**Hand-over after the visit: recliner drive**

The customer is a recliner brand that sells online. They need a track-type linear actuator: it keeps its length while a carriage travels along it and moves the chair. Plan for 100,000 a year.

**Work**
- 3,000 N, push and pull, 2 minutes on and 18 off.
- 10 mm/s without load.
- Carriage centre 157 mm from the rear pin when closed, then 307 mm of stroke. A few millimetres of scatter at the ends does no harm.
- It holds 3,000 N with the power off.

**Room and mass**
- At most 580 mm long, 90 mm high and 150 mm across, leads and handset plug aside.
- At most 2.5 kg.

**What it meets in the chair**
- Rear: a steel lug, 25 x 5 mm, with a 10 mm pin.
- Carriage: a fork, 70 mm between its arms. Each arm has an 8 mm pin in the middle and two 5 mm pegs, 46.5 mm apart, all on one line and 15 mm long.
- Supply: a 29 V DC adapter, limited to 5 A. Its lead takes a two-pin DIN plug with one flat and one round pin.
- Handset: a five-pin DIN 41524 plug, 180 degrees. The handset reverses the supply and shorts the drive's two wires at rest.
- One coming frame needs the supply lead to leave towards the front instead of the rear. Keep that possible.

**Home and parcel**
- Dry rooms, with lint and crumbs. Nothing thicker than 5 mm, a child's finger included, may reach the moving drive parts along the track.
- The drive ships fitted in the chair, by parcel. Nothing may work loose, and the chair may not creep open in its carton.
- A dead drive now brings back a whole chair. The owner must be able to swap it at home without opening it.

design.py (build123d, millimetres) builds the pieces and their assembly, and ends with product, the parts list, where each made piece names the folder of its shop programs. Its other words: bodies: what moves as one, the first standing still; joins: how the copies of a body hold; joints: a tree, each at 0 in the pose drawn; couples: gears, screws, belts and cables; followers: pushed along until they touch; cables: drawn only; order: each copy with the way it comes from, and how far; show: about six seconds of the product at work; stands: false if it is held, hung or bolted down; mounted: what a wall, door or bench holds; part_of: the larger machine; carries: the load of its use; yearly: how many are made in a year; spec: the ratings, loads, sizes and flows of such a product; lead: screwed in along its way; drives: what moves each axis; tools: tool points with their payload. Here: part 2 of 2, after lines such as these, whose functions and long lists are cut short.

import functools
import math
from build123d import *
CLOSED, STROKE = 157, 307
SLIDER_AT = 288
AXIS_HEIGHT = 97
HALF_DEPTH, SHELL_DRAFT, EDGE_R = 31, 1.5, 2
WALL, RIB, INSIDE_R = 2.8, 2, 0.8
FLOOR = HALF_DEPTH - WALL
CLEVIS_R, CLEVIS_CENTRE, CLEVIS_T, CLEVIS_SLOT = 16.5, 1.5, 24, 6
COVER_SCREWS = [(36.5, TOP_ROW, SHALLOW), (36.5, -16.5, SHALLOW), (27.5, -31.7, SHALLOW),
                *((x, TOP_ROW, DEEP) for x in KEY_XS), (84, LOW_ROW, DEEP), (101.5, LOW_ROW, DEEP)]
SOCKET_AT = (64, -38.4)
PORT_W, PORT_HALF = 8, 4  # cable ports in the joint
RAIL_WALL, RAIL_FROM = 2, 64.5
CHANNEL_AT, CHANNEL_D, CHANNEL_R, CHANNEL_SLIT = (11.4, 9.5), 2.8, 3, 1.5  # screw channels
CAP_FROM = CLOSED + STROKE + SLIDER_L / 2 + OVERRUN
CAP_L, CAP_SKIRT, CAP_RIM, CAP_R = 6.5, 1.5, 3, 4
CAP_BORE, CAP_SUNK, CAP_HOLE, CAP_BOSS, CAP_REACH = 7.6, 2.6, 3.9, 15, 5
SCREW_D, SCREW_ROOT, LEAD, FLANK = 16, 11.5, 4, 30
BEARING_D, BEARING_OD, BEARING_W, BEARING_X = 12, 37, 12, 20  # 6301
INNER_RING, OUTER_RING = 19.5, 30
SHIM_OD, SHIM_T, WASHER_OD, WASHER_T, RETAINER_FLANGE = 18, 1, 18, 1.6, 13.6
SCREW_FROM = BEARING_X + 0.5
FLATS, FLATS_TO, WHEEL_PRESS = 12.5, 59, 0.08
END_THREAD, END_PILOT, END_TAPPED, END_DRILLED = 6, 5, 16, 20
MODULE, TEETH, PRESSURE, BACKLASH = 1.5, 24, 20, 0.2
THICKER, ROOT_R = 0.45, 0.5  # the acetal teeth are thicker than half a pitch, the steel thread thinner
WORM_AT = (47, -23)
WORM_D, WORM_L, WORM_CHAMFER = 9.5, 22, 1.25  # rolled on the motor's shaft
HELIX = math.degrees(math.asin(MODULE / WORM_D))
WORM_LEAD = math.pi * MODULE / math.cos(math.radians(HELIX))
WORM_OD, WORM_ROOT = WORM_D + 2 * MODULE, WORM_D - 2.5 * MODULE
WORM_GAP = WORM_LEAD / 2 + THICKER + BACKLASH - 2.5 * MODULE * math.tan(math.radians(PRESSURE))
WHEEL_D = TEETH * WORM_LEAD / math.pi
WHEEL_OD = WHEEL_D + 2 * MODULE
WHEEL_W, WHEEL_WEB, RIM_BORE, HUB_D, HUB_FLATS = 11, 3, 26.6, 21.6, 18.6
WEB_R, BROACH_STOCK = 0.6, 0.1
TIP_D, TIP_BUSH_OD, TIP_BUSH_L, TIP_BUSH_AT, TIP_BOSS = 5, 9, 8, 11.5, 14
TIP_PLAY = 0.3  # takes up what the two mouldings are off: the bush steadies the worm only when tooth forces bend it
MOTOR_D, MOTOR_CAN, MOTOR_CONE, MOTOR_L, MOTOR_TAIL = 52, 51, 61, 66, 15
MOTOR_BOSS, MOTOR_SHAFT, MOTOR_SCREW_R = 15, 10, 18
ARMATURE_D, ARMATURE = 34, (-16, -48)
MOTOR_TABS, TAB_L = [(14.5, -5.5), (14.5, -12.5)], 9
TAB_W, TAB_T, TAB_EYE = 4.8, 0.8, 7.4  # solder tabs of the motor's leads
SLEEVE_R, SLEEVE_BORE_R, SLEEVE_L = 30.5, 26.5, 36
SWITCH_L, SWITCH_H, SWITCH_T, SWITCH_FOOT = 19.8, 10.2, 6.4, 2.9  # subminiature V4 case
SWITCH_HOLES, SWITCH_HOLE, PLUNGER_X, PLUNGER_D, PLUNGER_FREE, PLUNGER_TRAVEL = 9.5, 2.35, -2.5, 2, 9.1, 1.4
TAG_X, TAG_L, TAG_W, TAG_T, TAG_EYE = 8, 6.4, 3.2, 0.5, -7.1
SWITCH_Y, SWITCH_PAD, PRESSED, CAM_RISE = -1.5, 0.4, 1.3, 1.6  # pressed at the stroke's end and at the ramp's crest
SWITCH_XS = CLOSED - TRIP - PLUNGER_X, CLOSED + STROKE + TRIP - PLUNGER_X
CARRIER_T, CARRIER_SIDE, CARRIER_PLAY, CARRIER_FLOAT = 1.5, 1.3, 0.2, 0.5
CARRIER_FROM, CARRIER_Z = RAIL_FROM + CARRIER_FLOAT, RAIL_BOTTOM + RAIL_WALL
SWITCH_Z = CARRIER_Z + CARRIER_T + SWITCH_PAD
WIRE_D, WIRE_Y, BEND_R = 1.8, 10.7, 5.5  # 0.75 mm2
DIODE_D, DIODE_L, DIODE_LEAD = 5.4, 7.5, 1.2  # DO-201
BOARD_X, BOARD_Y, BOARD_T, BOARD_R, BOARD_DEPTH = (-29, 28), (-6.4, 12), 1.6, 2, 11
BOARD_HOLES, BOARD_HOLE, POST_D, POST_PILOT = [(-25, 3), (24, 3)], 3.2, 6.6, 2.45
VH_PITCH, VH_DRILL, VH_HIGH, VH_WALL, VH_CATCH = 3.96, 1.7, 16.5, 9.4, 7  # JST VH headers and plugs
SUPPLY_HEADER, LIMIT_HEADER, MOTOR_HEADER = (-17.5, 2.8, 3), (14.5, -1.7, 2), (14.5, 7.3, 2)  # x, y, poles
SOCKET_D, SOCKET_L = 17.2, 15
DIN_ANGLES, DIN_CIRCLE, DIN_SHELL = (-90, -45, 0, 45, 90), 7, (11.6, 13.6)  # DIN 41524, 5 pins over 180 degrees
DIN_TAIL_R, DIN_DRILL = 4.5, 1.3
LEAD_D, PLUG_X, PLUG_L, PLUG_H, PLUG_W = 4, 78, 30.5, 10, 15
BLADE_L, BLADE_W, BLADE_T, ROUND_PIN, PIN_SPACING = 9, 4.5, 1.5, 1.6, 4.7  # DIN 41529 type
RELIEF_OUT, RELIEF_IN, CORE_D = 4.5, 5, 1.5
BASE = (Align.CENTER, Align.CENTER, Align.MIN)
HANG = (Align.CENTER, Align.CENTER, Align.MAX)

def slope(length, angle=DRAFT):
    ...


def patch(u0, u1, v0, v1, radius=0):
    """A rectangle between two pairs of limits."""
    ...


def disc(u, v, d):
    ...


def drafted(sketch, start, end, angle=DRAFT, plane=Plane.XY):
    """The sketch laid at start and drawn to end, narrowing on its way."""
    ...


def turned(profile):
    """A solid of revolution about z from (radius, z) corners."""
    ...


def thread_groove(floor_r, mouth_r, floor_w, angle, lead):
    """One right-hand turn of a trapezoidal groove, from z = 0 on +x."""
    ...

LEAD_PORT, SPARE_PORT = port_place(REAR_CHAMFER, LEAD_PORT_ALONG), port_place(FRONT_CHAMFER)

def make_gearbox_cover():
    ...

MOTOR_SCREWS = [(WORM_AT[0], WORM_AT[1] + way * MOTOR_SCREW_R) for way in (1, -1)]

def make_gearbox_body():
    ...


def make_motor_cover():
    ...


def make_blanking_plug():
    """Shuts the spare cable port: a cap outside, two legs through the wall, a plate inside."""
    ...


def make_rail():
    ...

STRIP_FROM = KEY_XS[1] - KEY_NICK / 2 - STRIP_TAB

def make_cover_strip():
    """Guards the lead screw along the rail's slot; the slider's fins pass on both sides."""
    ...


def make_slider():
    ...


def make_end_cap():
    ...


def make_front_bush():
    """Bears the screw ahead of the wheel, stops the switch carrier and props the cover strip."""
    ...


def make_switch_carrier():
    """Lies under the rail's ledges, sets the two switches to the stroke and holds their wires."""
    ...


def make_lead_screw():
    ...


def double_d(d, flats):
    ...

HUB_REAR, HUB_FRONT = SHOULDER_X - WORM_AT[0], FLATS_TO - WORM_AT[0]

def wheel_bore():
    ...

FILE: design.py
def wheel_blank(outside=WHEEL_OD):
    """Rim, web and hub about the wheel's middle plane."""
    with BuildPart() as blank:
        Cylinder(outside / 2, WHEEL_W)
        for way, end in ((1, HUB_FRONT), (-1, HUB_REAR)):
            add(drafted(disc(0, 0, RIM_BORE), way * WHEEL_W / 2, way * WHEEL_WEB / 2, 1), mode=Mode.SUBTRACT)
            add(drafted(double_d(HUB_D, HUB_FLATS), 0, end))
        fillet([edge for edge in blank.edges() if abs(abs(edge.center().Z) - WHEEL_WEB / 2) < 0.01], WEB_R)
        for end in (HUB_FRONT, HUB_REAR):  # cored small, for the broach
            under = WHEEL_PRESS + BROACH_STOCK + 2 * slope(-HUB_REAR - abs(end))
            add(drafted(double_d(SCREW_D - under, FLATS - under), end, 0), mode=Mode.SUBTRACT)
        for end in (0, -1):
            chamfer(blank.faces().sort_by(Axis.Z)[end].inner_wires()[0].edges(), 0.6)
    return blank.part


def tooth_gap():
    """One involute gap in the transverse plane, between the tooth on +x and the next."""
    pressure = math.atan(math.tan(math.radians(PRESSURE)) / math.cos(math.radians(HELIX)))
    base, root = WHEEL_D / 2 * math.cos(pressure), WHEEL_D / 2 - 1.25 * MODULE
    radii = [base + (WHEEL_OD / 2 + 0.3 - base) * (k / 5) ** 1.5 for k in range(6)]

    def flank(radius, way):
        roll = math.acos(min(base / radius, 1))
        half = math.pi / (2 * TEETH) - THICKER / WHEEL_D - (math.tan(pressure) - pressure) + (math.tan(roll) - roll)
        return radius * math.cos(math.pi / TEETH + way * half), radius * math.sin(math.pi / TEETH + way * half)

    with BuildSketch() as gap:
        with BuildLine():
            for way in (1, -1):
                Spline(*(flank(radius, way) for radius in radii))
            Polyline(flank(base, 1), flank(root, 1), flank(root, -1), flank(base, -1))
            Line(flank(radii[-1], 1), flank(radii[-1], -1))
        make_face()
        fillet(gap.vertices().sort_by_distance((0, 0, 0))[:2], ROOT_R)
    return gap.face()


def make_worm_wheel():
    reach = WHEEL_W + 1
    twist = math.degrees(slope(reach, HELIX) / (WHEEL_D / 2))
    gap = Solid.extrude_linear_with_rotation(Location((0, 0, -reach / 2), (0, 0, -twist / 2)) * tooth_gap(), (0, 0, 0), (0, 0, reach), twist)
    with BuildPart() as wheel:
        add(wheel_blank())
        extrude(wheel_bore(), -HUB_REAR + 1, both=True, mode=Mode.SUBTRACT)  # broached parallel, and pressed onto the flats
        with PolarLocations(0, TEETH):
            add(gap, mode=Mode.SUBTRACT)
    return wheel.part


def header_pins(x, y, poles):
    return [(x, y + (k - (poles - 1) / 2) * VH_PITCH) for k in range(poles)]


DIN_TAILS = [(DIN_TAIL_R * math.cos(math.radians(a)), DIN_TAIL_R * math.sin(math.radians(a))) for a in DIN_ANGLES]


def make_junction_board():
    """Carries the handset socket, the fuse, the suppressors and the three headers."""
    with BuildPart() as board:
        with BuildSketch():
            add(patch(*BOARD_X, *BOARD_Y, BOARD_R))
            for places, d in ((BOARD_HOLES, BOARD_HOLE), (DIN_TAILS, DIN_DRILL), ([pin for header in (SUPPLY_HEADER, LIMIT_HEADER, MOTOR_HEADER) for pin in header_pins(*header)], VH_DRILL)):
                with Locations(*places):
                    Circle(d / 2, mode=Mode.SUBTRACT)
        extrude(amount=BOARD_T)
    return board.part


# ======== Bought parts

def make_motor_stator():
    """Can, magnets, brushes and end shields; the flange lies on z = 0."""
    r, bore, magnets = MOTOR_D / 2, MOTOR_SHAFT / 2 + 0.03, ARMATURE_D / 2 + 0.5
    with BuildPart() as motor:
        add(turned([(bore, WALL), (MOTOR_BOSS / 2 - 0.4, WALL), (MOTOR_BOSS / 2, WALL - 0.4), (MOTOR_BOSS / 2, 0), (r - 0.5, 0), (r, -0.5),
                    (r, 3 - MOTOR_CAN), (r - 3, -MOTOR_CAN), (magnets + 2, -MOTOR_CAN), (MOTOR_TAIL / 2, -MOTOR_CONE), (MOTOR_TAIL / 2 - 0.5, -MOTOR_L), (0, -MOTOR_L),
                    (0, 2 - MOTOR_L), (bore, 2 - MOTOR_L), (bore, -55), (12, -55), (magnets, 1 - MOTOR_CAN), (magnets, -10), (9, -10), (9, -5), (bore, -5)]))
        with Locations((0, MOTOR_SCREW_R), (0, -MOTOR_SCREW_R)):
            Cylinder(4 / 2, 9, align=HANG, mode=Mode.SUBTRACT)
        with Locations(*MOTOR_TABS):
            Box(TAB_W, TAB_T, TAB_L, align=BASE)
    return motor.part


def make_motor_rotor():
    """Wound stack, commutator, and the shaft with its rolled worm and tip journal."""
    r, stack, tip, crest = MOTOR_SHAFT / 2, ARMATURE_D / 2, (TIP_D - TIP_PLAY) / 2, WORM_OD / 2
    rear, front, end = HALF_DEPTH - WORM_L / 2, HALF_DEPTH + WORM_L / 2, HALF_DEPTH + TIP_BUSH_AT + TIP_BUSH_L - 0.5
    groove = thread_groove(WORM_ROOT / 2, crest + 0.2, WORM_GAP, 2 * PRESSURE, WORM_LEAD).rotate(Axis.Z, 90)
    with BuildPart() as rotor:
        add(turned([(0, rear), (crest - WORM_CHAMFER, rear), (crest, rear + WORM_CHAMFER), (crest, front - WORM_CHAMFER), (crest - WORM_CHAMFER, front), (0, front)]).rotate(Axis.Z, 40))
        with Locations(*[(0, 0, HALF_DEPTH + k * WORM_LEAD) for k in range(-4, 3)]):
            add(groove, mode=Mode.SUBTRACT)
        add(turned([(0, 2.1 - MOTOR_L), (r, 2.1 - MOTOR_L), (r, -54), (11, -54), (stack, ARMATURE[1]), (stack, ARMATURE[0]), (13, -12), (8, -12), (8, -6), (r, -6),
                    (r, rear - 0.5), (r - 0.5, rear), (0, rear)]))
        add(turned([(0, front), (tip, front), (tip, end - 0.5), (tip - 0.5, end), (0, end)]))
    return rotor.part


def make_ring(bore, outside, width, edge=0):
    with BuildPart() as ring:
        Cylinder(outside / 2, width, align=BASE)
        Cylinder(bore / 2, width, align=BASE, mode=Mode.SUBTRACT)
        if edge:
            chamfer(ring.edges().filter_by(GeomType.CIRCLE), edge)
    return ring.part


def make_bearing_outer():
    r, ring, shield = BEARING_OD / 2, OUTER_RING / 2, INNER_RING / 2 + 0.03
    with BuildPart() as outer:
        add(turned([(shield, 0.5), (ring, 0.5), (ring, 0), (r - 0.6, 0), (r, 0.6), (r, BEARING_W - 0.6), (r - 0.6, BEARING_W), (ring, BEARING_W),
                    (ring, BEARING_W - 0.5), (shield, BEARING_W - 0.5)]))
    return outer.part


def make_screw(d, length, head_d, head_h, lobes=0, socket=0, point=0.6, flange=0):
    """A pan or button head screw with a six-lobe or hexagon socket; the head bears on z = 0."""
    with BuildPart() as screw:
        Cylinder(head_d / 2, head_h, align=BASE)
        fillet(screw.edges().group_by(Axis.Z)[-1], head_h * 0.6)
        if flange:
            Cylinder(flange / 2, d / 5, align=BASE)
        add(turned([(0, 0), (d / 2, 0), (d / 2, point - length), (d / 2 - min(point, d / 4), -length), (0, -length)]))
        with BuildSketch(Plane.XY.offset(head_h)):
            if lobes:
                Circle(lobes / 2)
                with PolarLocations(lobes * 0.54, 6):
                    Circle(lobes * 0.18, mode=Mode.SUBTRACT)
            else:
                RegularPolygon(socket / 2, 6, major_radius=False)
        extrude(amount=-head_h * 0.65, mode=Mode.SUBTRACT)
    return screw.part


def make_switch_case():
    top = SWITCH_H - SWITCH_FOOT
    with BuildPart() as case:
        with BuildSketch():
            add(patch(-SWITCH_L / 2, SWITCH_L / 2, -SWITCH_FOOT, top, 0.5))
            with GridLocations(SWITCH_HOLES, 0, 2, 1):
                Circle(SWITCH_HOLE / 2, mode=Mode.SUBTRACT)
        extrude(amount=SWITCH_T)
        with Locations(Location((PLUNGER_X, top, SWITCH_T / 2), (90, 0, 0))):
            Cylinder(PLUNGER_D / 2 + 0.05, 1.2 + PLUNGER_TRAVEL, align=BASE, mode=Mode.SUBTRACT)
    return case.part


def make_switch_plunger():
    with BuildPart() as plunger:
        with Locations(Location((PLUNGER_X, PLUNGER_FREE, SWITCH_T / 2), (90, 0, 0))):
            Cylinder(PLUNGER_D / 2, PLUNGER_FREE - (SWITCH_H - SWITCH_FOOT) + 1.2, align=BASE)
        fillet(plunger.edges().group_by(Axis.Y)[-1], PLUNGER_D * 0.4)
    return plunger.part


def make_switch_tags():
    """COM and NC, forked for the diode's leads."""
    with BuildPart() as tags:
        with Locations(*[(way * TAG_X, -SWITCH_FOOT - TAG_L / 2, SWITCH_T / 2) for way in (1, -1)]):
            Box(TAG_T, TAG_L, TAG_W)
        with Locations((0, TAG_EYE, (SWITCH_T - DIODE_LEAD) / 2)):
            Box(SWITCH_L, DIODE_LEAD + 0.05, TAG_W, align=BASE, mode=Mode.SUBTRACT)
    return tags.part


def make_diode():
    with BuildPart() as diode:
        Cylinder(DIODE_D / 2, DIODE_L, rotation=(0, 90, 0))
        Cylinder(DIODE_LEAD / 2, 2 * TAG_X + 2, rotation=(0, 90, 0))
    return diode.part


def make_din_socket():
    """Stands under the board: a ring slot for the plug's shell, a keyway and five contact holes."""
    with BuildPart() as socket:
        Cylinder(SOCKET_D / 2, SOCKET_L, align=HANG)
        chamfer(socket.edges().group_by(Axis.Z)[0], 0.4)
        with BuildSketch(Plane.XY.offset(-SOCKET_L)):
            Circle(DIN_SHELL[1] / 2)
            Circle(DIN_SHELL[0] / 2, mode=Mode.SUBTRACT)
            add(patch(-DIN_SHELL[1] / 2 + 0.5, -3.2, -1.4, 1.4))
            with PolarLocations(DIN_CIRCLE / 2, 5, DIN_ANGLES[0], 180, endpoint=True):
                Circle(0.8)
                Rectangle(2.8, 0.6)
        extrude(amount=9, mode=Mode.SUBTRACT)
    return socket.part


def make_din_contacts():
    """Five forks in the socket, and their tails through the board."""
    with BuildPart() as contacts:
        with BuildSketch(Plane.XY.offset(0.4 - SOCKET_L)):
            with PolarLocations(DIN_CIRCLE / 2, 5, DIN_ANGLES[0], 180, endpoint=True):
                Rectangle(2.7, 0.55)
        extrude(amount=8.6)
        with BuildSketch(Plane.XY.offset(-SOCKET_L)):
            with PolarLocations(DIN_CIRCLE / 2, 5, DIN_ANGLES[0], 180, endpoint=True):
                Circle(0.7)
        extrude(amount=8, mode=Mode.SUBTRACT)
        with Locations(*DIN_TAILS):
            Cylinder(DIN_DRILL / 2 - 0.1, BOARD_T + 1.5, align=BASE)
    return contacts.part


def make_header(poles):
    long = poles * VH_PITCH
    with BuildPart() as header:
        extrude(patch(-2, 4.8, -long / 2, long / 2), 3.2)
        with BuildSketch(Plane.XZ):  # latch wall with its ramped catch
            Polygon((-2, 0), (-2, VH_WALL), (-3.7, VH_WALL), (-4.2, VH_CATCH + 0.8), (-4.2, VH_CATCH), (-3.7, VH_CATCH), (-3.7, 0), align=None)
        extrude(amount=long / 2 - 1.2, both=True)
        with Locations(*[(x, y, -BOARD_T - 2) for x, y in header_pins(0, 0, poles)]):
            Box(1.14, 1.14, BOARD_T + 2 + 10.9, align=BASE)
    return header.part


def make_harness_plug(poles):
    long = poles * VH_PITCH
    with BuildPart() as plug:
        with BuildSketch(Plane.XY.offset(3.2)):
            add(patch(-2, 4.8, -long / 2, long / 2, 0.4))
        extrude(amount=VH_HIGH - 3.2)
        with BuildSketch(Plane.XZ):  # latch arm, hooked under the header's catch
            hook, root = VH_CATCH - 0.05, VH_HIGH - 3.5
            Polygon((-2, root), (-4.3, root), (-4.3, hook), (-3.8, hook), (-3.8, hook - 0.5), (-4.3, hook - 1.5), (-5.2, hook - 1.5), (-5.2, root + 1.5),
                    (-2, root + 1.5), align=None)
        extrude(amount=2, both=True)
        with Locations(*header_pins(0, 0, poles)):
            Box(1.14, 1.14, 10.9, align=BASE, mode=Mode.SUBTRACT)
    return plug.part


def make_strain_relief():
    """Moulded on the lead; its groove sits in the port, with the outside at -y."""
    inner = WALL + 0.15
    with BuildPart() as relief:
        with BuildSketch(Plane.XZ):
            RectangleRounded(PORT_W + 3, 2 * PORT_HALF + 4, 1.5)
        extrude(amount=RIB)
        with BuildSketch(Plane.XZ):
            Rectangle(PORT_W - 0.25, 2 * PORT_HALF)
        extrude(amount=-inner)
        with BuildSketch(Plane.XZ.offset(-inner)):
            RectangleRounded(PORT_W + 2, 2 * PORT_HALF + 3, 1.5)
        extrude(amount=inner - RELIEF_IN)
        add(Rot(90, 0, 0) * turned([(0, RIB), (3.8, RIB), (3, RELIEF_OUT), (0, RELIEF_OUT)]))
        Cylinder(LEAD_D / 2, 4 * RELIEF_IN, rotation=(90, 0, 0), mode=Mode.SUBTRACT)
    return relief.part


def make_supply_plug():
    """Ribbed bend relief, ridged grip, waist and nose, from x = 0."""
    steps = [(0, 2, 0.8), (3, 5, 0.4), (6, 8, 0.3), (9, 17.5, 0.3), (17.5, 22, 0.9), (22, 27, 0.2), (27, PLUG_L, 0)]
    steps += [(9 + 1.8 * k, 10 + 1.8 * k, 0.05) for k in range(5)]
    with BuildPart() as plug:
        Cylinder(3, PLUG_L, rotation=(0, 90, 0), align=BASE)
        for x0, x1, under in steps:
            wide = PLUG_W - 4 * (x1 < 9) - 2 * under
            with BuildSketch(Plane.YZ.offset(x0)):
                RectangleRounded(wide, PLUG_H - under, 3.5)
            extrude(amount=x1 - x0)
        fillet(plug.faces().sort_by(Axis.X)[-1].outer_wire().edges(), 0.8)
    return plug.part


def make_plug_pins():
    with BuildPart() as pins:
        with BuildSketch(Plane.XZ) as blade:
            add(patch(PLUG_L, PLUG_L + BLADE_L, -BLADE_W / 2, BLADE_W / 2))
            fillet(blade.vertices().group_by(Axis.X)[-1], 1.6)
        extrude(amount=BLADE_T / 2, both=True)
        with Locations(Location((PLUG_L, PIN_SPACING, 0), (0, 90, 0))):
            add(turned([(0, 0), (ROUND_PIN / 2, 0), (ROUND_PIN / 2, BLADE_L - 1.6), (0.3, BLADE_L - 1), (0, BLADE_L - 1)]))
    return pins.part


# ======== Places

AXIS = Pos(0, 0, AXIS_HEIGHT)
SHELLS = AXIS * Rot(90, 0, 0)
MOTOR = SHELLS * Pos(*WORM_AT, -HALF_DEPTH)
BOARD = SHELLS * Location((*SOCKET_AT, BOARD_DEPTH), (180, 0, 0))
SWITCHES = [AXIS * Pos(x, SWITCH_Y, SWITCH_Z) for x in SWITCH_XS]
HEADERS = [BOARD * Pos(x, y, BOARD_T) for x, y, _ in (SUPPLY_HEADER, LIMIT_HEADER, MOTOR_HEADER)]
PLUG = Pos(PLUG_X, 0, PLUG_H / 2)
COVER_SCREW_L, CAP_SCREW_L = 35, 25


def on_axis(x, way=1):
    return AXIS * Location((x, 0, 0), (0, 90 * way, 0))


if __name__ == "__main__":
    cover_screw, cap_screw = make_screw(4, COVER_SCREW_L, 7, 2.7, lobes=3.9), make_screw(3.5, CAP_SCREW_L, 7, 2.6, lobes=3.3)
    motor_screw, board_screw = make_screw(4, 10, 8, 3.1, lobes=3.9), make_screw(2.9, 9.5, 5.5, 2.4, lobes=2.8, point=2.3)
    case, plunger, tags, diode = make_switch_case(), make_switch_plunger(), make_switch_tags(), make_diode()
    drive_header, drive_plug = make_header(MOTOR_HEADER[2]), make_harness_plug(MOTOR_HEADER[2])
    assembly = Compound(children=[
        SHELLS * make_gearbox_body(),  # Gearbox body-1
        SHELLS * make_gearbox_cover(),  # Gearbox cover-1
        *[SHELLS * Pos(*seat) * cover_screw for seat in COVER_SCREWS],  # Cover screw
        SHELLS * SPARE_PORT * make_blanking_plug(),  # Blanking plug-1
        MOTOR * make_motor_stator(),  # Motor stator-1
        MOTOR * make_motor_rotor(),  # Motor rotor-1
        *[SHELLS * Pos(*at, -FLOOR) * motor_screw for at in MOTOR_SCREWS],  # Motor screw
        MOTOR * Location((0, 0, -SLEEVE_L), (180, 0, 0)) * make_motor_cover(),  # Motor cover-1
        SHELLS * Pos(*WORM_AT, TIP_BUSH_AT) * make_ring(TIP_D + 0.02, TIP_BUSH_OD + 0.03, TIP_BUSH_L, 0.3),  # Tip bush-1
        on_axis(SCREW_FROM) * make_lead_screw(),  # Lead screw-1
        on_axis(WORM_AT[0]) * make_worm_wheel(),  # Worm wheel-1
        on_axis(BEARING_X + BEARING_W) * make_ring(BEARING_D, SHIM_OD, SHIM_T),  # Shim ring-1
        on_axis(BEARING_X) * make_ring(BEARING_D, INNER_RING, BEARING_W, 0.3),  # Bearing inner ring-1
        on_axis(BEARING_X) * make_bearing_outer(),  # Bearing outer ring-1
        on_axis(BEARING_X, -1) * make_ring(6.4, WASHER_OD, WASHER_T),  # Retaining washer-1
        on_axis(BEARING_X - WASHER_T, -1) * make_screw(END_THREAD, 16, 10.5, 3.3, socket=4, flange=RETAINER_FLANGE),  # Retaining screw-1
        AXIS * Pos(RAIL_FROM, 0, 0) * make_front_bush(),  # Front bush-1
        AXIS * Pos(RAIL_FROM, 0, 0) * make_rail(),  # Rail-1
        AXIS * Pos(STRIP_FROM, 0, 0) * make_cover_strip(),  # Cover strip-1
        AXIS * Pos(SLIDER_AT, 0, 0) * make_slider(),  # Slider-1
        AXIS * Pos(CAP_FROM, 0, 0) * make_end_cap(),  # End cap-1
        *[Pos(0, way * CHANNEL_AT[0], CHANNEL_AT[1]) * on_axis(CAP_FROM + CAP_L - CAP_SUNK) * cap_screw for way in (1, -1)],  # Cap screw
        AXIS * Pos(CARRIER_FROM, 0, CARRIER_Z) * make_switch_carrier(),  # Switch carrier-1
        *[place * case for place in SWITCHES],  # Limit switch case
        *[place * plunger for place in SWITCHES],  # Limit switch plunger
        *[place * tags for place in SWITCHES],  # Limit switch terminals
        *[place * Pos(0, TAG_EYE, SWITCH_T / 2) * diode for place in SWITCHES],  # Diode
        BOARD * make_junction_board(),  # Junction board-1
        BOARD * make_din_socket(),  # Handset socket-1
        BOARD * make_din_contacts(),  # Handset socket contacts-1
        HEADERS[0] * make_header(SUPPLY_HEADER[2]),  # Supply header-1
        *[place * drive_header for place in HEADERS[1:]],  # Drive header
        HEADERS[0] * make_harness_plug(SUPPLY_HEADER[2]),  # Supply connector-1
        *[place * drive_plug for place in HEADERS[1:]],  # Drive connector
        *[BOARD * Pos(*hole, BOARD_T) * board_screw for hole in BOARD_HOLES],  # Board screw
        SHELLS * LEAD_PORT * make_strain_relief(),  # Strain relief-1
        PLUG * make_supply_plug(),  # Supply plug-1
        PLUG * make_plug_pins(),  # Supply plug pins-1
    ])


def point(x, y, z):
    return [x, y, z + AXIS_HEIGHT]


def spot(place, *local):
    return [round(v, 2) for v in (place * Pos(*local)).position]


def copies(name, count):
    return [f"{name}-{k + 1}" for k in range(count)]


def tapping(d, pitch, length):
    return [{"male": True, "d": d, "pitch": -pitch, "from": [0, 0, 0], "to": [0, 0, -length]}]


def wire(finish, *way, d=WIRE_D):
    return {"d": d, "finish": finish, "through": [["frame", list(at), list(heading)] for at, heading in way]}

def service_loop(pole, reach=0):
    """A wire's way out of a plug and once round, so that the cover can be laid aside with its board connected."""
    x, y, z = pole
    turn = x + BEND_R + reach
    way = [(pole, Y), ([x + BEND_R, y + BEND_R, z], X), ([turn, y + BEND_R, z], X), ([turn + BEND_R, y + 2 * BEND_R, z], Y), ([turn, y + 3 * BEND_R, z], BACK)]
    return way if reach else way[:2] + way[3:]


X, Y, Z, BACK, OUT, DOWN = [1, 0, 0], [0, 1, 0], [0, 0, 1], [-1, 0, 0], [0, -1, 0], [0, 0, -1]
SUPPLY_POLES, LIMIT_POLES, MOTOR_POLES = ([spot(place, *pin, VH_HIGH) for pin in header_pins(0, 0, poles)]
                                          for place, (_, _, poles) in zip(HEADERS, (SUPPLY_HEADER, LIMIT_HEADER, MOTOR_HEADER)))
TAGS = [[spot(place, way * (TAG_X + 1), TAG_EYE, SWITCH_T / 2) for way in (-1, 1)] for place in SWITCHES]
INWARD = [a - b for a, b in zip(spot(SHELLS * LEAD_PORT, 0, 1, 0), spot(SHELLS * LEAD_PORT, 0, 0, 0))]
WIRE_Z = CARRIER_Z + CARRIER_T + WIRE_D / 2 + 0.05
MOTOR_UNIT = ("brushed DC motor 52 mm with worm shaft and leads, 29 V, 0.33 N m at 5 A for 2 minutes in 20, 3600 rpm and 0.5 A idle, "
              "holding torque 40 N mm or more, ball bearings, thermal cut-out")
BEARING_UNIT = "ball bearing 6301-2Z, 12 x 37 x 12"
SWITCH_UNIT = "subminiature microswitch 20 x 10 x 6.4, normally closed, 10 A 250 V, solder"
SOCKET_UNIT = "5-pin DIN 41524 socket, upright, for boards, 5 A"
CORD_UNIT = "moulded 2-pin DIN supply plug 29 V 6 A, on its lead"
HOUSING = {"material": "PA6-GF30", "finish": "black plastic"}

product = {
    "name": "Track-type linear actuator for recliners, 29 V, 3000 N, 307 mm stroke",
    "yearly": 100000,
    "pieces": {
        "Gearbox body": {"folder": "gearbox_body", **HOUSING},
        "Gearbox cover": {"folder": "gearbox_cover", **HOUSING},
        "End cap": {"folder": "end_cap", **HOUSING},
        "Blanking plug": {"folder": "blanking_plug", "material": "PP", "finish": "black plastic"},
        "Motor cover": {"folder": "motor_cover", "material": "PP", "finish": "black plastic"},
        "Rail": {"folder": "rail", "material": "aluminium 6063-T6", "finish": "anodised aluminium"},
        "Cover strip": {"folder": "cover_strip", "material": "PVC", "finish": "black plastic"},
        "Slider": {"folder": "slider", "material": "acetal (POM)", "finish": "#dcdcdf plastic"},
        "Front bush": {"folder": "front_bush", "material": "acetal (POM)", "finish": "black plastic"},
        "Switch carrier": {"folder": "switch_carrier", "material": "ABS", "finish": "black plastic"},
        "Lead screw": {"folder": "lead_screw", "material": "steel C45", "finish": "steel",
                       "threads": [{"male": False, "d": END_THREAD, "pitch": 1, "from": [0, 0, 0], "to": [0, 0, END_TAPPED]}]},
        "Worm wheel": {"folder": "worm_wheel", "material": "acetal (POM)", "finish": "white plastic"},
        "Junction board": {"folder": "junction_board", "material": "FR4", "finish": "green plastic"},
        "Motor stator": {"bought": MOTOR_UNIT, "material": "steel", "finish": "zinc steel", "grams": 420,
                         "threads": [{"male": False, "d": 4, "pitch": 0.7, "from": [0, way * MOTOR_SCREW_R, 0], "to": [0, way * MOTOR_SCREW_R, -9]} for way in (1, -1)]},
        "Motor rotor": {"bought": MOTOR_UNIT, "material": "steel", "finish": "steel", "grams": 290},
        "Bearing inner ring": {"bought": BEARING_UNIT, "material": "bearing steel", "finish": "steel", "grams": 17},
        "Bearing outer ring": {"bought": BEARING_UNIT, "material": "bearing steel", "finish": "steel", "grams": 43},
        "Tip bush": {"bought": "sintered bronze bush 5 x 9 x 8", "material": "sintered bronze", "finish": "bronze", "grams": 2.3},
        "Shim ring": {"bought": "shim ring 12 x 18 x 1, steel, DIN 988", "material": "steel", "finish": "steel", "grams": 1.1},
        "Retaining washer": {"bought": "large or penny washer ISO7093 M6, 18 x 1.6, zinc steel", "material": "steel", "finish": "zinc steel", "grams": 2.8},
        "Retaining screw": {"bought": "flanged button head screw ISO 7380-2 M6 x 16, 10.9, with locking patch", "material": "steel", "finish": "zinc steel", "grams": 5,
                            "threads": [{"male": True, "d": END_THREAD, "pitch": 1, "from": [0, 0, 0], "to": [0, 0, -16]}]},
        "Motor screw": {"bought": "pan head six-lobe screw ISO 14583 M4 x 10, with locking patch", "material": "steel", "finish": "zinc steel", "grams": 2,
                        "threads": [{"male": True, "d": 4, "pitch": 0.7, "from": [0, 0, 0], "to": [0, 0, -10]}]},
        "Cover screw": {"bought": "thread-forming pan head screw for plastics 4 x 35, T20", "material": "steel", "finish": "zinc steel", "grams": 3, "threads": tapping(4, 1.8, COVER_SCREW_L)},
        "Cap screw": {"bought": "tapping screw ISO 14585 3.5 x 25, T15", "material": "steel", "finish": "zinc steel", "grams": 1.9, "threads": tapping(3.5, 1.3, CAP_SCREW_L)},
        "Board screw": {"bought": "TAPPING 2.9x9.5"},
        "Limit switch case": {"bought": SWITCH_UNIT, "material": "pbt", "finish": "black plastic", "grams": 1.3},
        "Limit switch plunger": {"bought": SWITCH_UNIT, "material": "pbt", "finish": "red plastic", "grams": 0.012},
        "Limit switch terminals": {"bought": SWITCH_UNIT, "material": "brass", "finish": "silver-plated", "grams": 0.15},
        "Diode": {"bought": "rectifier diode BY880-400, 8 A 400 V, DO-201", "material": "copper", "finish": "black plastic", "grams": 1},
        "Handset socket": {"bought": SOCKET_UNIT, "material": "PA6", "finish": "#2c2c2e plastic", "grams": 3.5},
        "Handset socket contacts": {"bought": SOCKET_UNIT, "material": "brass", "finish": "nickel", "grams": 0.43},
        "Supply header": {"bought": "JST VH header B3P-VH, 10 A", "material": "nylon and brass", "finish": "white plastic", "grams": 0.9},
        "Drive header": {"bought": "JST VH header B2P-VH, 10 A", "material": "nylon and brass", "finish": "white plastic", "grams": 0.6},
        "Supply connector": {"bought": "JST VH plug VHR-3N with crimp contacts, 10 A", "material": "nylon and brass", "finish": "white plastic", "grams": 1.2},
        "Drive connector": {"bought": "JST VH plug VHR-2N with crimp contacts, 10 A", "material": "nylon and brass", "finish": "white plastic", "grams": 0.9},
        "Strain relief": {"bought": "strain relief grommet, moulded on the supply lead", "material": "PVC", "finish": "black plastic", "grams": 1},
        "Supply plug": {"bought": CORD_UNIT, "material": "PVC", "finish": "black plastic", "grams": 5},
        "Supply plug pins": {"bought": CORD_UNIT, "material": "brass", "finish": "nickel", "grams": 0.63},
    },
    "bodies": {
        "frame": ["Gearbox body-1"],
        "slider": ["Slider-1"],
        "spindle": ["Lead screw-1", "Worm wheel-1", "Shim ring-1", "Bearing inner ring-1", "Retaining washer-1", "Retaining screw-1"],
        "rotor": ["Motor rotor-1"],
        "rear plunger": ["Limit switch plunger-1"],
        "front plunger": ["Limit switch plunger-2"],
    },
    "joins": [
        ["Worm wheel-1", "Lead screw-1", "press"],
        ["Tip bush-1", "Gearbox cover-1", "press"],  # lightly, into crush ribs; it lies captive between the seat's floor and the worm
        ["End cap-1", "Cover strip-1", "snap"],
        ["Motor cover-1", "Gearbox body-1", "snap"],
        *([case, "Switch carrier-1", "snap"] for case in copies("Limit switch case", 2)),
        *([diode, tags, "solder"] for diode, tags in zip(copies("Diode", 2), copies("Limit switch terminals", 2))),
        *([part, "Junction board-1", "solder"] for part in ("Handset socket contacts-1", "Supply header-1", *copies("Drive header", 2))),
        ["Supply connector-1", "Supply header-1", "snap"],
        *([plug, header, "snap"] for plug, header in zip(copies("Drive connector", 2), copies("Drive header", 2))),
    ],
    # The clevis pivots on the chair's pin, which is no piece of the product. The limit switches end the stroke;
    # the gearbox's front face and the end cap are the hard stops, beyond the overrun.
    "joints": [
        {"name": "stroke", "type": "slide", "on": "frame", "moves": "slider", "at": point(SLIDER_AT, 0, 0), "axis": X, "range": [CLOSED - SLIDER_AT, CLOSED + STROKE - SLIDER_AT]},
        {"name": "spindle", "type": "hinge", "on": "frame", "moves": "spindle", "at": point(BEARING_X + BEARING_W / 2, 0, 0), "axis": X},
        {"name": "rotor", "type": "hinge", "on": "frame", "moves": "rotor", "at": point(WORM_AT[0], HALF_DEPTH, WORM_AT[1]), "axis": Y},
        *({"name": f"{end} switch", "type": "slide", "on": "frame", "moves": f"{end} plunger", "at": spot(place, PLUNGER_X, PLUNGER_FREE, SWITCH_T / 2), "axis": OUT, "range": [0, PLUNGER_TRAVEL]}
          for end, place in zip(("rear", "front"), SWITCHES)),
    ],
    "couples": [
        {"follows": "spindle", "drive": "stroke", "ratio": -360 / LEAD, "between": ["Lead screw-1", "Slider-1"]},
        {"follows": "rotor", "drive": "spindle", "ratio": -TEETH, "between": ["Motor rotor-1", "Worm wheel-1"]},
    ],
    "followers": [{"joint": f"{end} switch", "between": [plunger, "Slider-1"], "toward": -1} for end, plunger in zip(("rear", "front"), copies("Limit switch plunger", 2))],
    # Speed: 3600 rpm / 24 x 4 mm = 10 mm/s without load. It runs 2 minutes and rests 18.
    # Greased, at a friction of          0.04  0.06  0.08  0.11  (bearings 95%)
    #   efficiency of the worm           0.78  0.71  0.64  0.57
    #   efficiency of the screw          0.68  0.59  0.52  0.44
    #   N mm at the motor for 3000 N      156   200   251   336  (330 at 5 A)
    #   N of thrust at 5 A               6350  4950  3950  2940
    #   N mm that 3000 N send back         31    15     3     0  (the motor holds 40; from 0.09 the screw locks itself)
    # At 3000 N and 0.08 the wheel's teeth carry 210 N, and the mesh loses 22 W into the armature's shaft. The peak needs a friction under 0.07.
    "drives": [{"joint": "stroke", "by": ["Motor stator-1", "Motor rotor-1"], "rated": 3000, "peak": 4500, "speed": 10}],
    "tools": [{"on": "Slider-1", "at": point(SLIDER_AT, 0, 0), "payload_kg": 306}],
    # One supply rail: 29 V DC (18 to 35 V) from the chair's adapter, which limits the current, and with it the thrust, at 5 A; 3000 N take 3.9 A.
    # It runs by the lead (6 A), poles 1 and 3 of the supply header (10 A) and a 5 A fuse to pins 1 and 3 of the socket (5 A).
    # The handset is the driver and the stop: it puts the supply on pins 4 and 5, either way round, only while a key is held, and shorts them at rest.
    # Pin 4 > drive header 1 > rear switch > front switch > drive header 1 > drive header 2 > motor > drive header 2 > pin 5.
    # Lead, switches and motor each have a keyed plug of their own; the last two lie in series, so either drive header takes either plug.
    # Each limit switch is closed at rest and bridged by a diode; the rear diode's cathode points to the cap, the front one's to the gearbox.
    "cables": [
        wire("black rubber", (spot(SHELLS * LEAD_PORT, 0, -RELIEF_OUT, 0), [-v for v in INWARD]), (point(16.2, 0, -60), DOWN), (point(21.2, 0, -75), [0.7, 0, -0.7]),
             (point(37, 0, -85), [1, 0, -0.35]), (point(58, 0, -89.7), [1, 0, -0.17]), (spot(PLUG, 0, 0, 0), X), d=LEAD_D),
        *(wire(finish, *service_loop(pole), ([41, pole[1] + 3 * BEND_R, pole[2]], BACK), ([35.5, pole[1] + 2 * BEND_R, pole[2]], OUT),
               (spot(SHELLS * LEAD_PORT, side * CORE_D / 2, RELIEF_IN, 0), [-v for v in INWARD]), d=CORE_D)
          for finish, side, pole in zip(("brown plastic", "blue plastic"), (-1, 1), SUPPLY_POLES[::2])),
        wire("red plastic", *service_loop(LIMIT_POLES[0], 7), (point(70, 11.5, -34), [-1, -0.6, 0.2]), (point(61, 1, -30.5), [-0.5, -1, 0.3]),
             (point(RAIL_FROM - BEND_R, -9.8, WIRE_Z - BEND_R), [0, -0.3, 1]), (point(RAIL_FROM, -WIRE_Y, WIRE_Z), X), (point(122, -WIRE_Y, WIRE_Z), X), (TAGS[0][0], X)),
        wire("white plastic", (TAGS[0][1], X), (point(167, -WIRE_Y, WIRE_Z), X), (point(458, -WIRE_Y, WIRE_Z), X), (TAGS[1][0], X)),
        wire("white plastic", *service_loop(LIMIT_POLES[1], 7), (point(69, 14.5, -37.5), [-1, -0.3, 0.2]), (point(RAIL_FROM - BEND_R, WIRE_Y + 0.5, -28), Z),
             (point(RAIL_FROM - BEND_R, WIRE_Y, WIRE_Z - BEND_R), Z), (point(RAIL_FROM, WIRE_Y, WIRE_Z), X), (point(489, WIRE_Y, WIRE_Z), X), (point(498.5, 1, -17), OUT), (TAGS[1][1], BACK)),
        *(wire(finish, *service_loop(pole, 4), (spot(MOTOR * Pos(*tab), TAB_W / 2, 0, TAB_EYE), BACK))
          for finish, pole, tab in zip(("red plastic", "black plastic"), MOTOR_POLES, MOTOR_TABS)),
    ],
    "order": [
        {"group": "switches", "steps": [
            {"put": ["Switch carrier-1"]},
            *({"put": [f"Limit switch {part}-{k}" for part in ("case", "plunger", "terminals")], "from": Z, "travel": 15} for k in (1, 2)),
            {"put": copies("Diode", 2), "from": Z, "travel": 15}]},
        {"group": "spindle", "steps": [
            {"put": ["Lead screw-1"]},
            {"put": ["Worm wheel-1"], "from": BACK, "travel": 45},
            {"put": ["Shim ring-1"], "from": BACK, "travel": 20},
            {"put": ["Bearing inner ring-1", "Bearing outer ring-1"], "from": BACK, "travel": 20},
            {"put": ["Retaining washer-1"], "from": BACK, "travel": 10},
            {"put": ["Retaining screw-1"], "from": BACK, "travel": 25}]},
        {"group": "drive", "steps": [
            {"put": ["Rail-1"]},
            # The cam lies between the switches and passes neither; the switches' leads trail behind
            {"put": ["@switches", "Slider-1"], "from": BACK, "travel": 450},
            {"put": ["Front bush-1"], "from": BACK, "travel": 65},
            {"put": ["@spindle"], "from": BACK, "travel": 448, "lead": LEAD, "at": point(SLIDER_AT, 0, 0)},
            {"put": ["Cover strip-1"], "from": X, "travel": 420},
            {"put": ["End cap-1"], "from": X, "travel": 15},
            {"put": copies("Cap screw", 2), "from": X, "travel": 35}]},
        {"group": "board", "steps": [
            {"put": ["Junction board-1"]},
            {"put": ["Supply header-1", *copies("Drive header", 2)], "from": Y, "travel": 10},
            {"put": ["Handset socket-1", "Handset socket contacts-1"], "from": OUT, "travel": 10}]},
        {"put": ["Gearbox body-1"]},
        {"put": ["Motor stator-1", "Motor rotor-1"], "from": Y, "travel": 105},
        {"put": copies("Motor screw", 2), "from": OUT, "travel": 45},
        {"put": ["Motor cover-1"], "from": Y, "travel": 40},
        {"put": ["@drive"], "from": OUT, "travel": 70},  # the wheel rolls along the worm as on a rack
        {"put": ["Strain relief-1", "Blanking plug-1"], "from": OUT, "travel": 15},
        {"put": ["Supply plug-1", "Supply plug pins-1"], "from": OUT, "travel": 20},  # one cord set with the strain relief
        {"group": "cover", "steps": [
            {"put": ["Gearbox cover-1"]},
            {"put": ["Tip bush-1"], "from": Y, "travel": 35},
            {"put": ["@board"], "from": Y, "travel": 35},
            {"put": copies("Board screw", 2), "from": Y, "travel": 25},
            # The plugs hang on their service loops and go in while the cover is held beside the body
            {"put": ["Supply connector-1", *copies("Drive connector", 2)], "from": Y, "travel": 20}]},
        {"put": ["@cover"], "from": OUT, "travel": 50},
        {"put": copies("Cover screw", len(COVER_SCREWS)), "from": OUT, "travel": 55},
    ],
    "show": [
        {"move": {"stroke": CLOSED + STROKE - SLIDER_AT}, "seconds": 1.8},
        {"move": {"stroke": CLOSED - SLIDER_AT}, "seconds": 3},
        {"move": {"stroke": 0}, "seconds": 1.3},
    ],
    "stands": False,
    "mounted": ["Gearbox body-1", "Gearbox cover-1"],
    "part_of": "recliner chair",
    "carries": [{"on": ["Slider-1"], "newtons": 3000, "way": BACK}],
    "spec": {
        "grams": 2250,
        "size": [CLEVIS_R - CLEVIS_CENTRE + CAP_FROM + CAP_L, None, None],
        "volts": 29, "watts": 145,
        "work": [{"drive": "rotor", "by": "motor", "out": "stroke", "travel": STROKE, "newtons": 3000, "rated": 330}],
        "loads": [{"on": "Slider-1", "newtons": 3000, "way": X, "at": point(SLIDER_AT, 0, 0)}],
    },
}
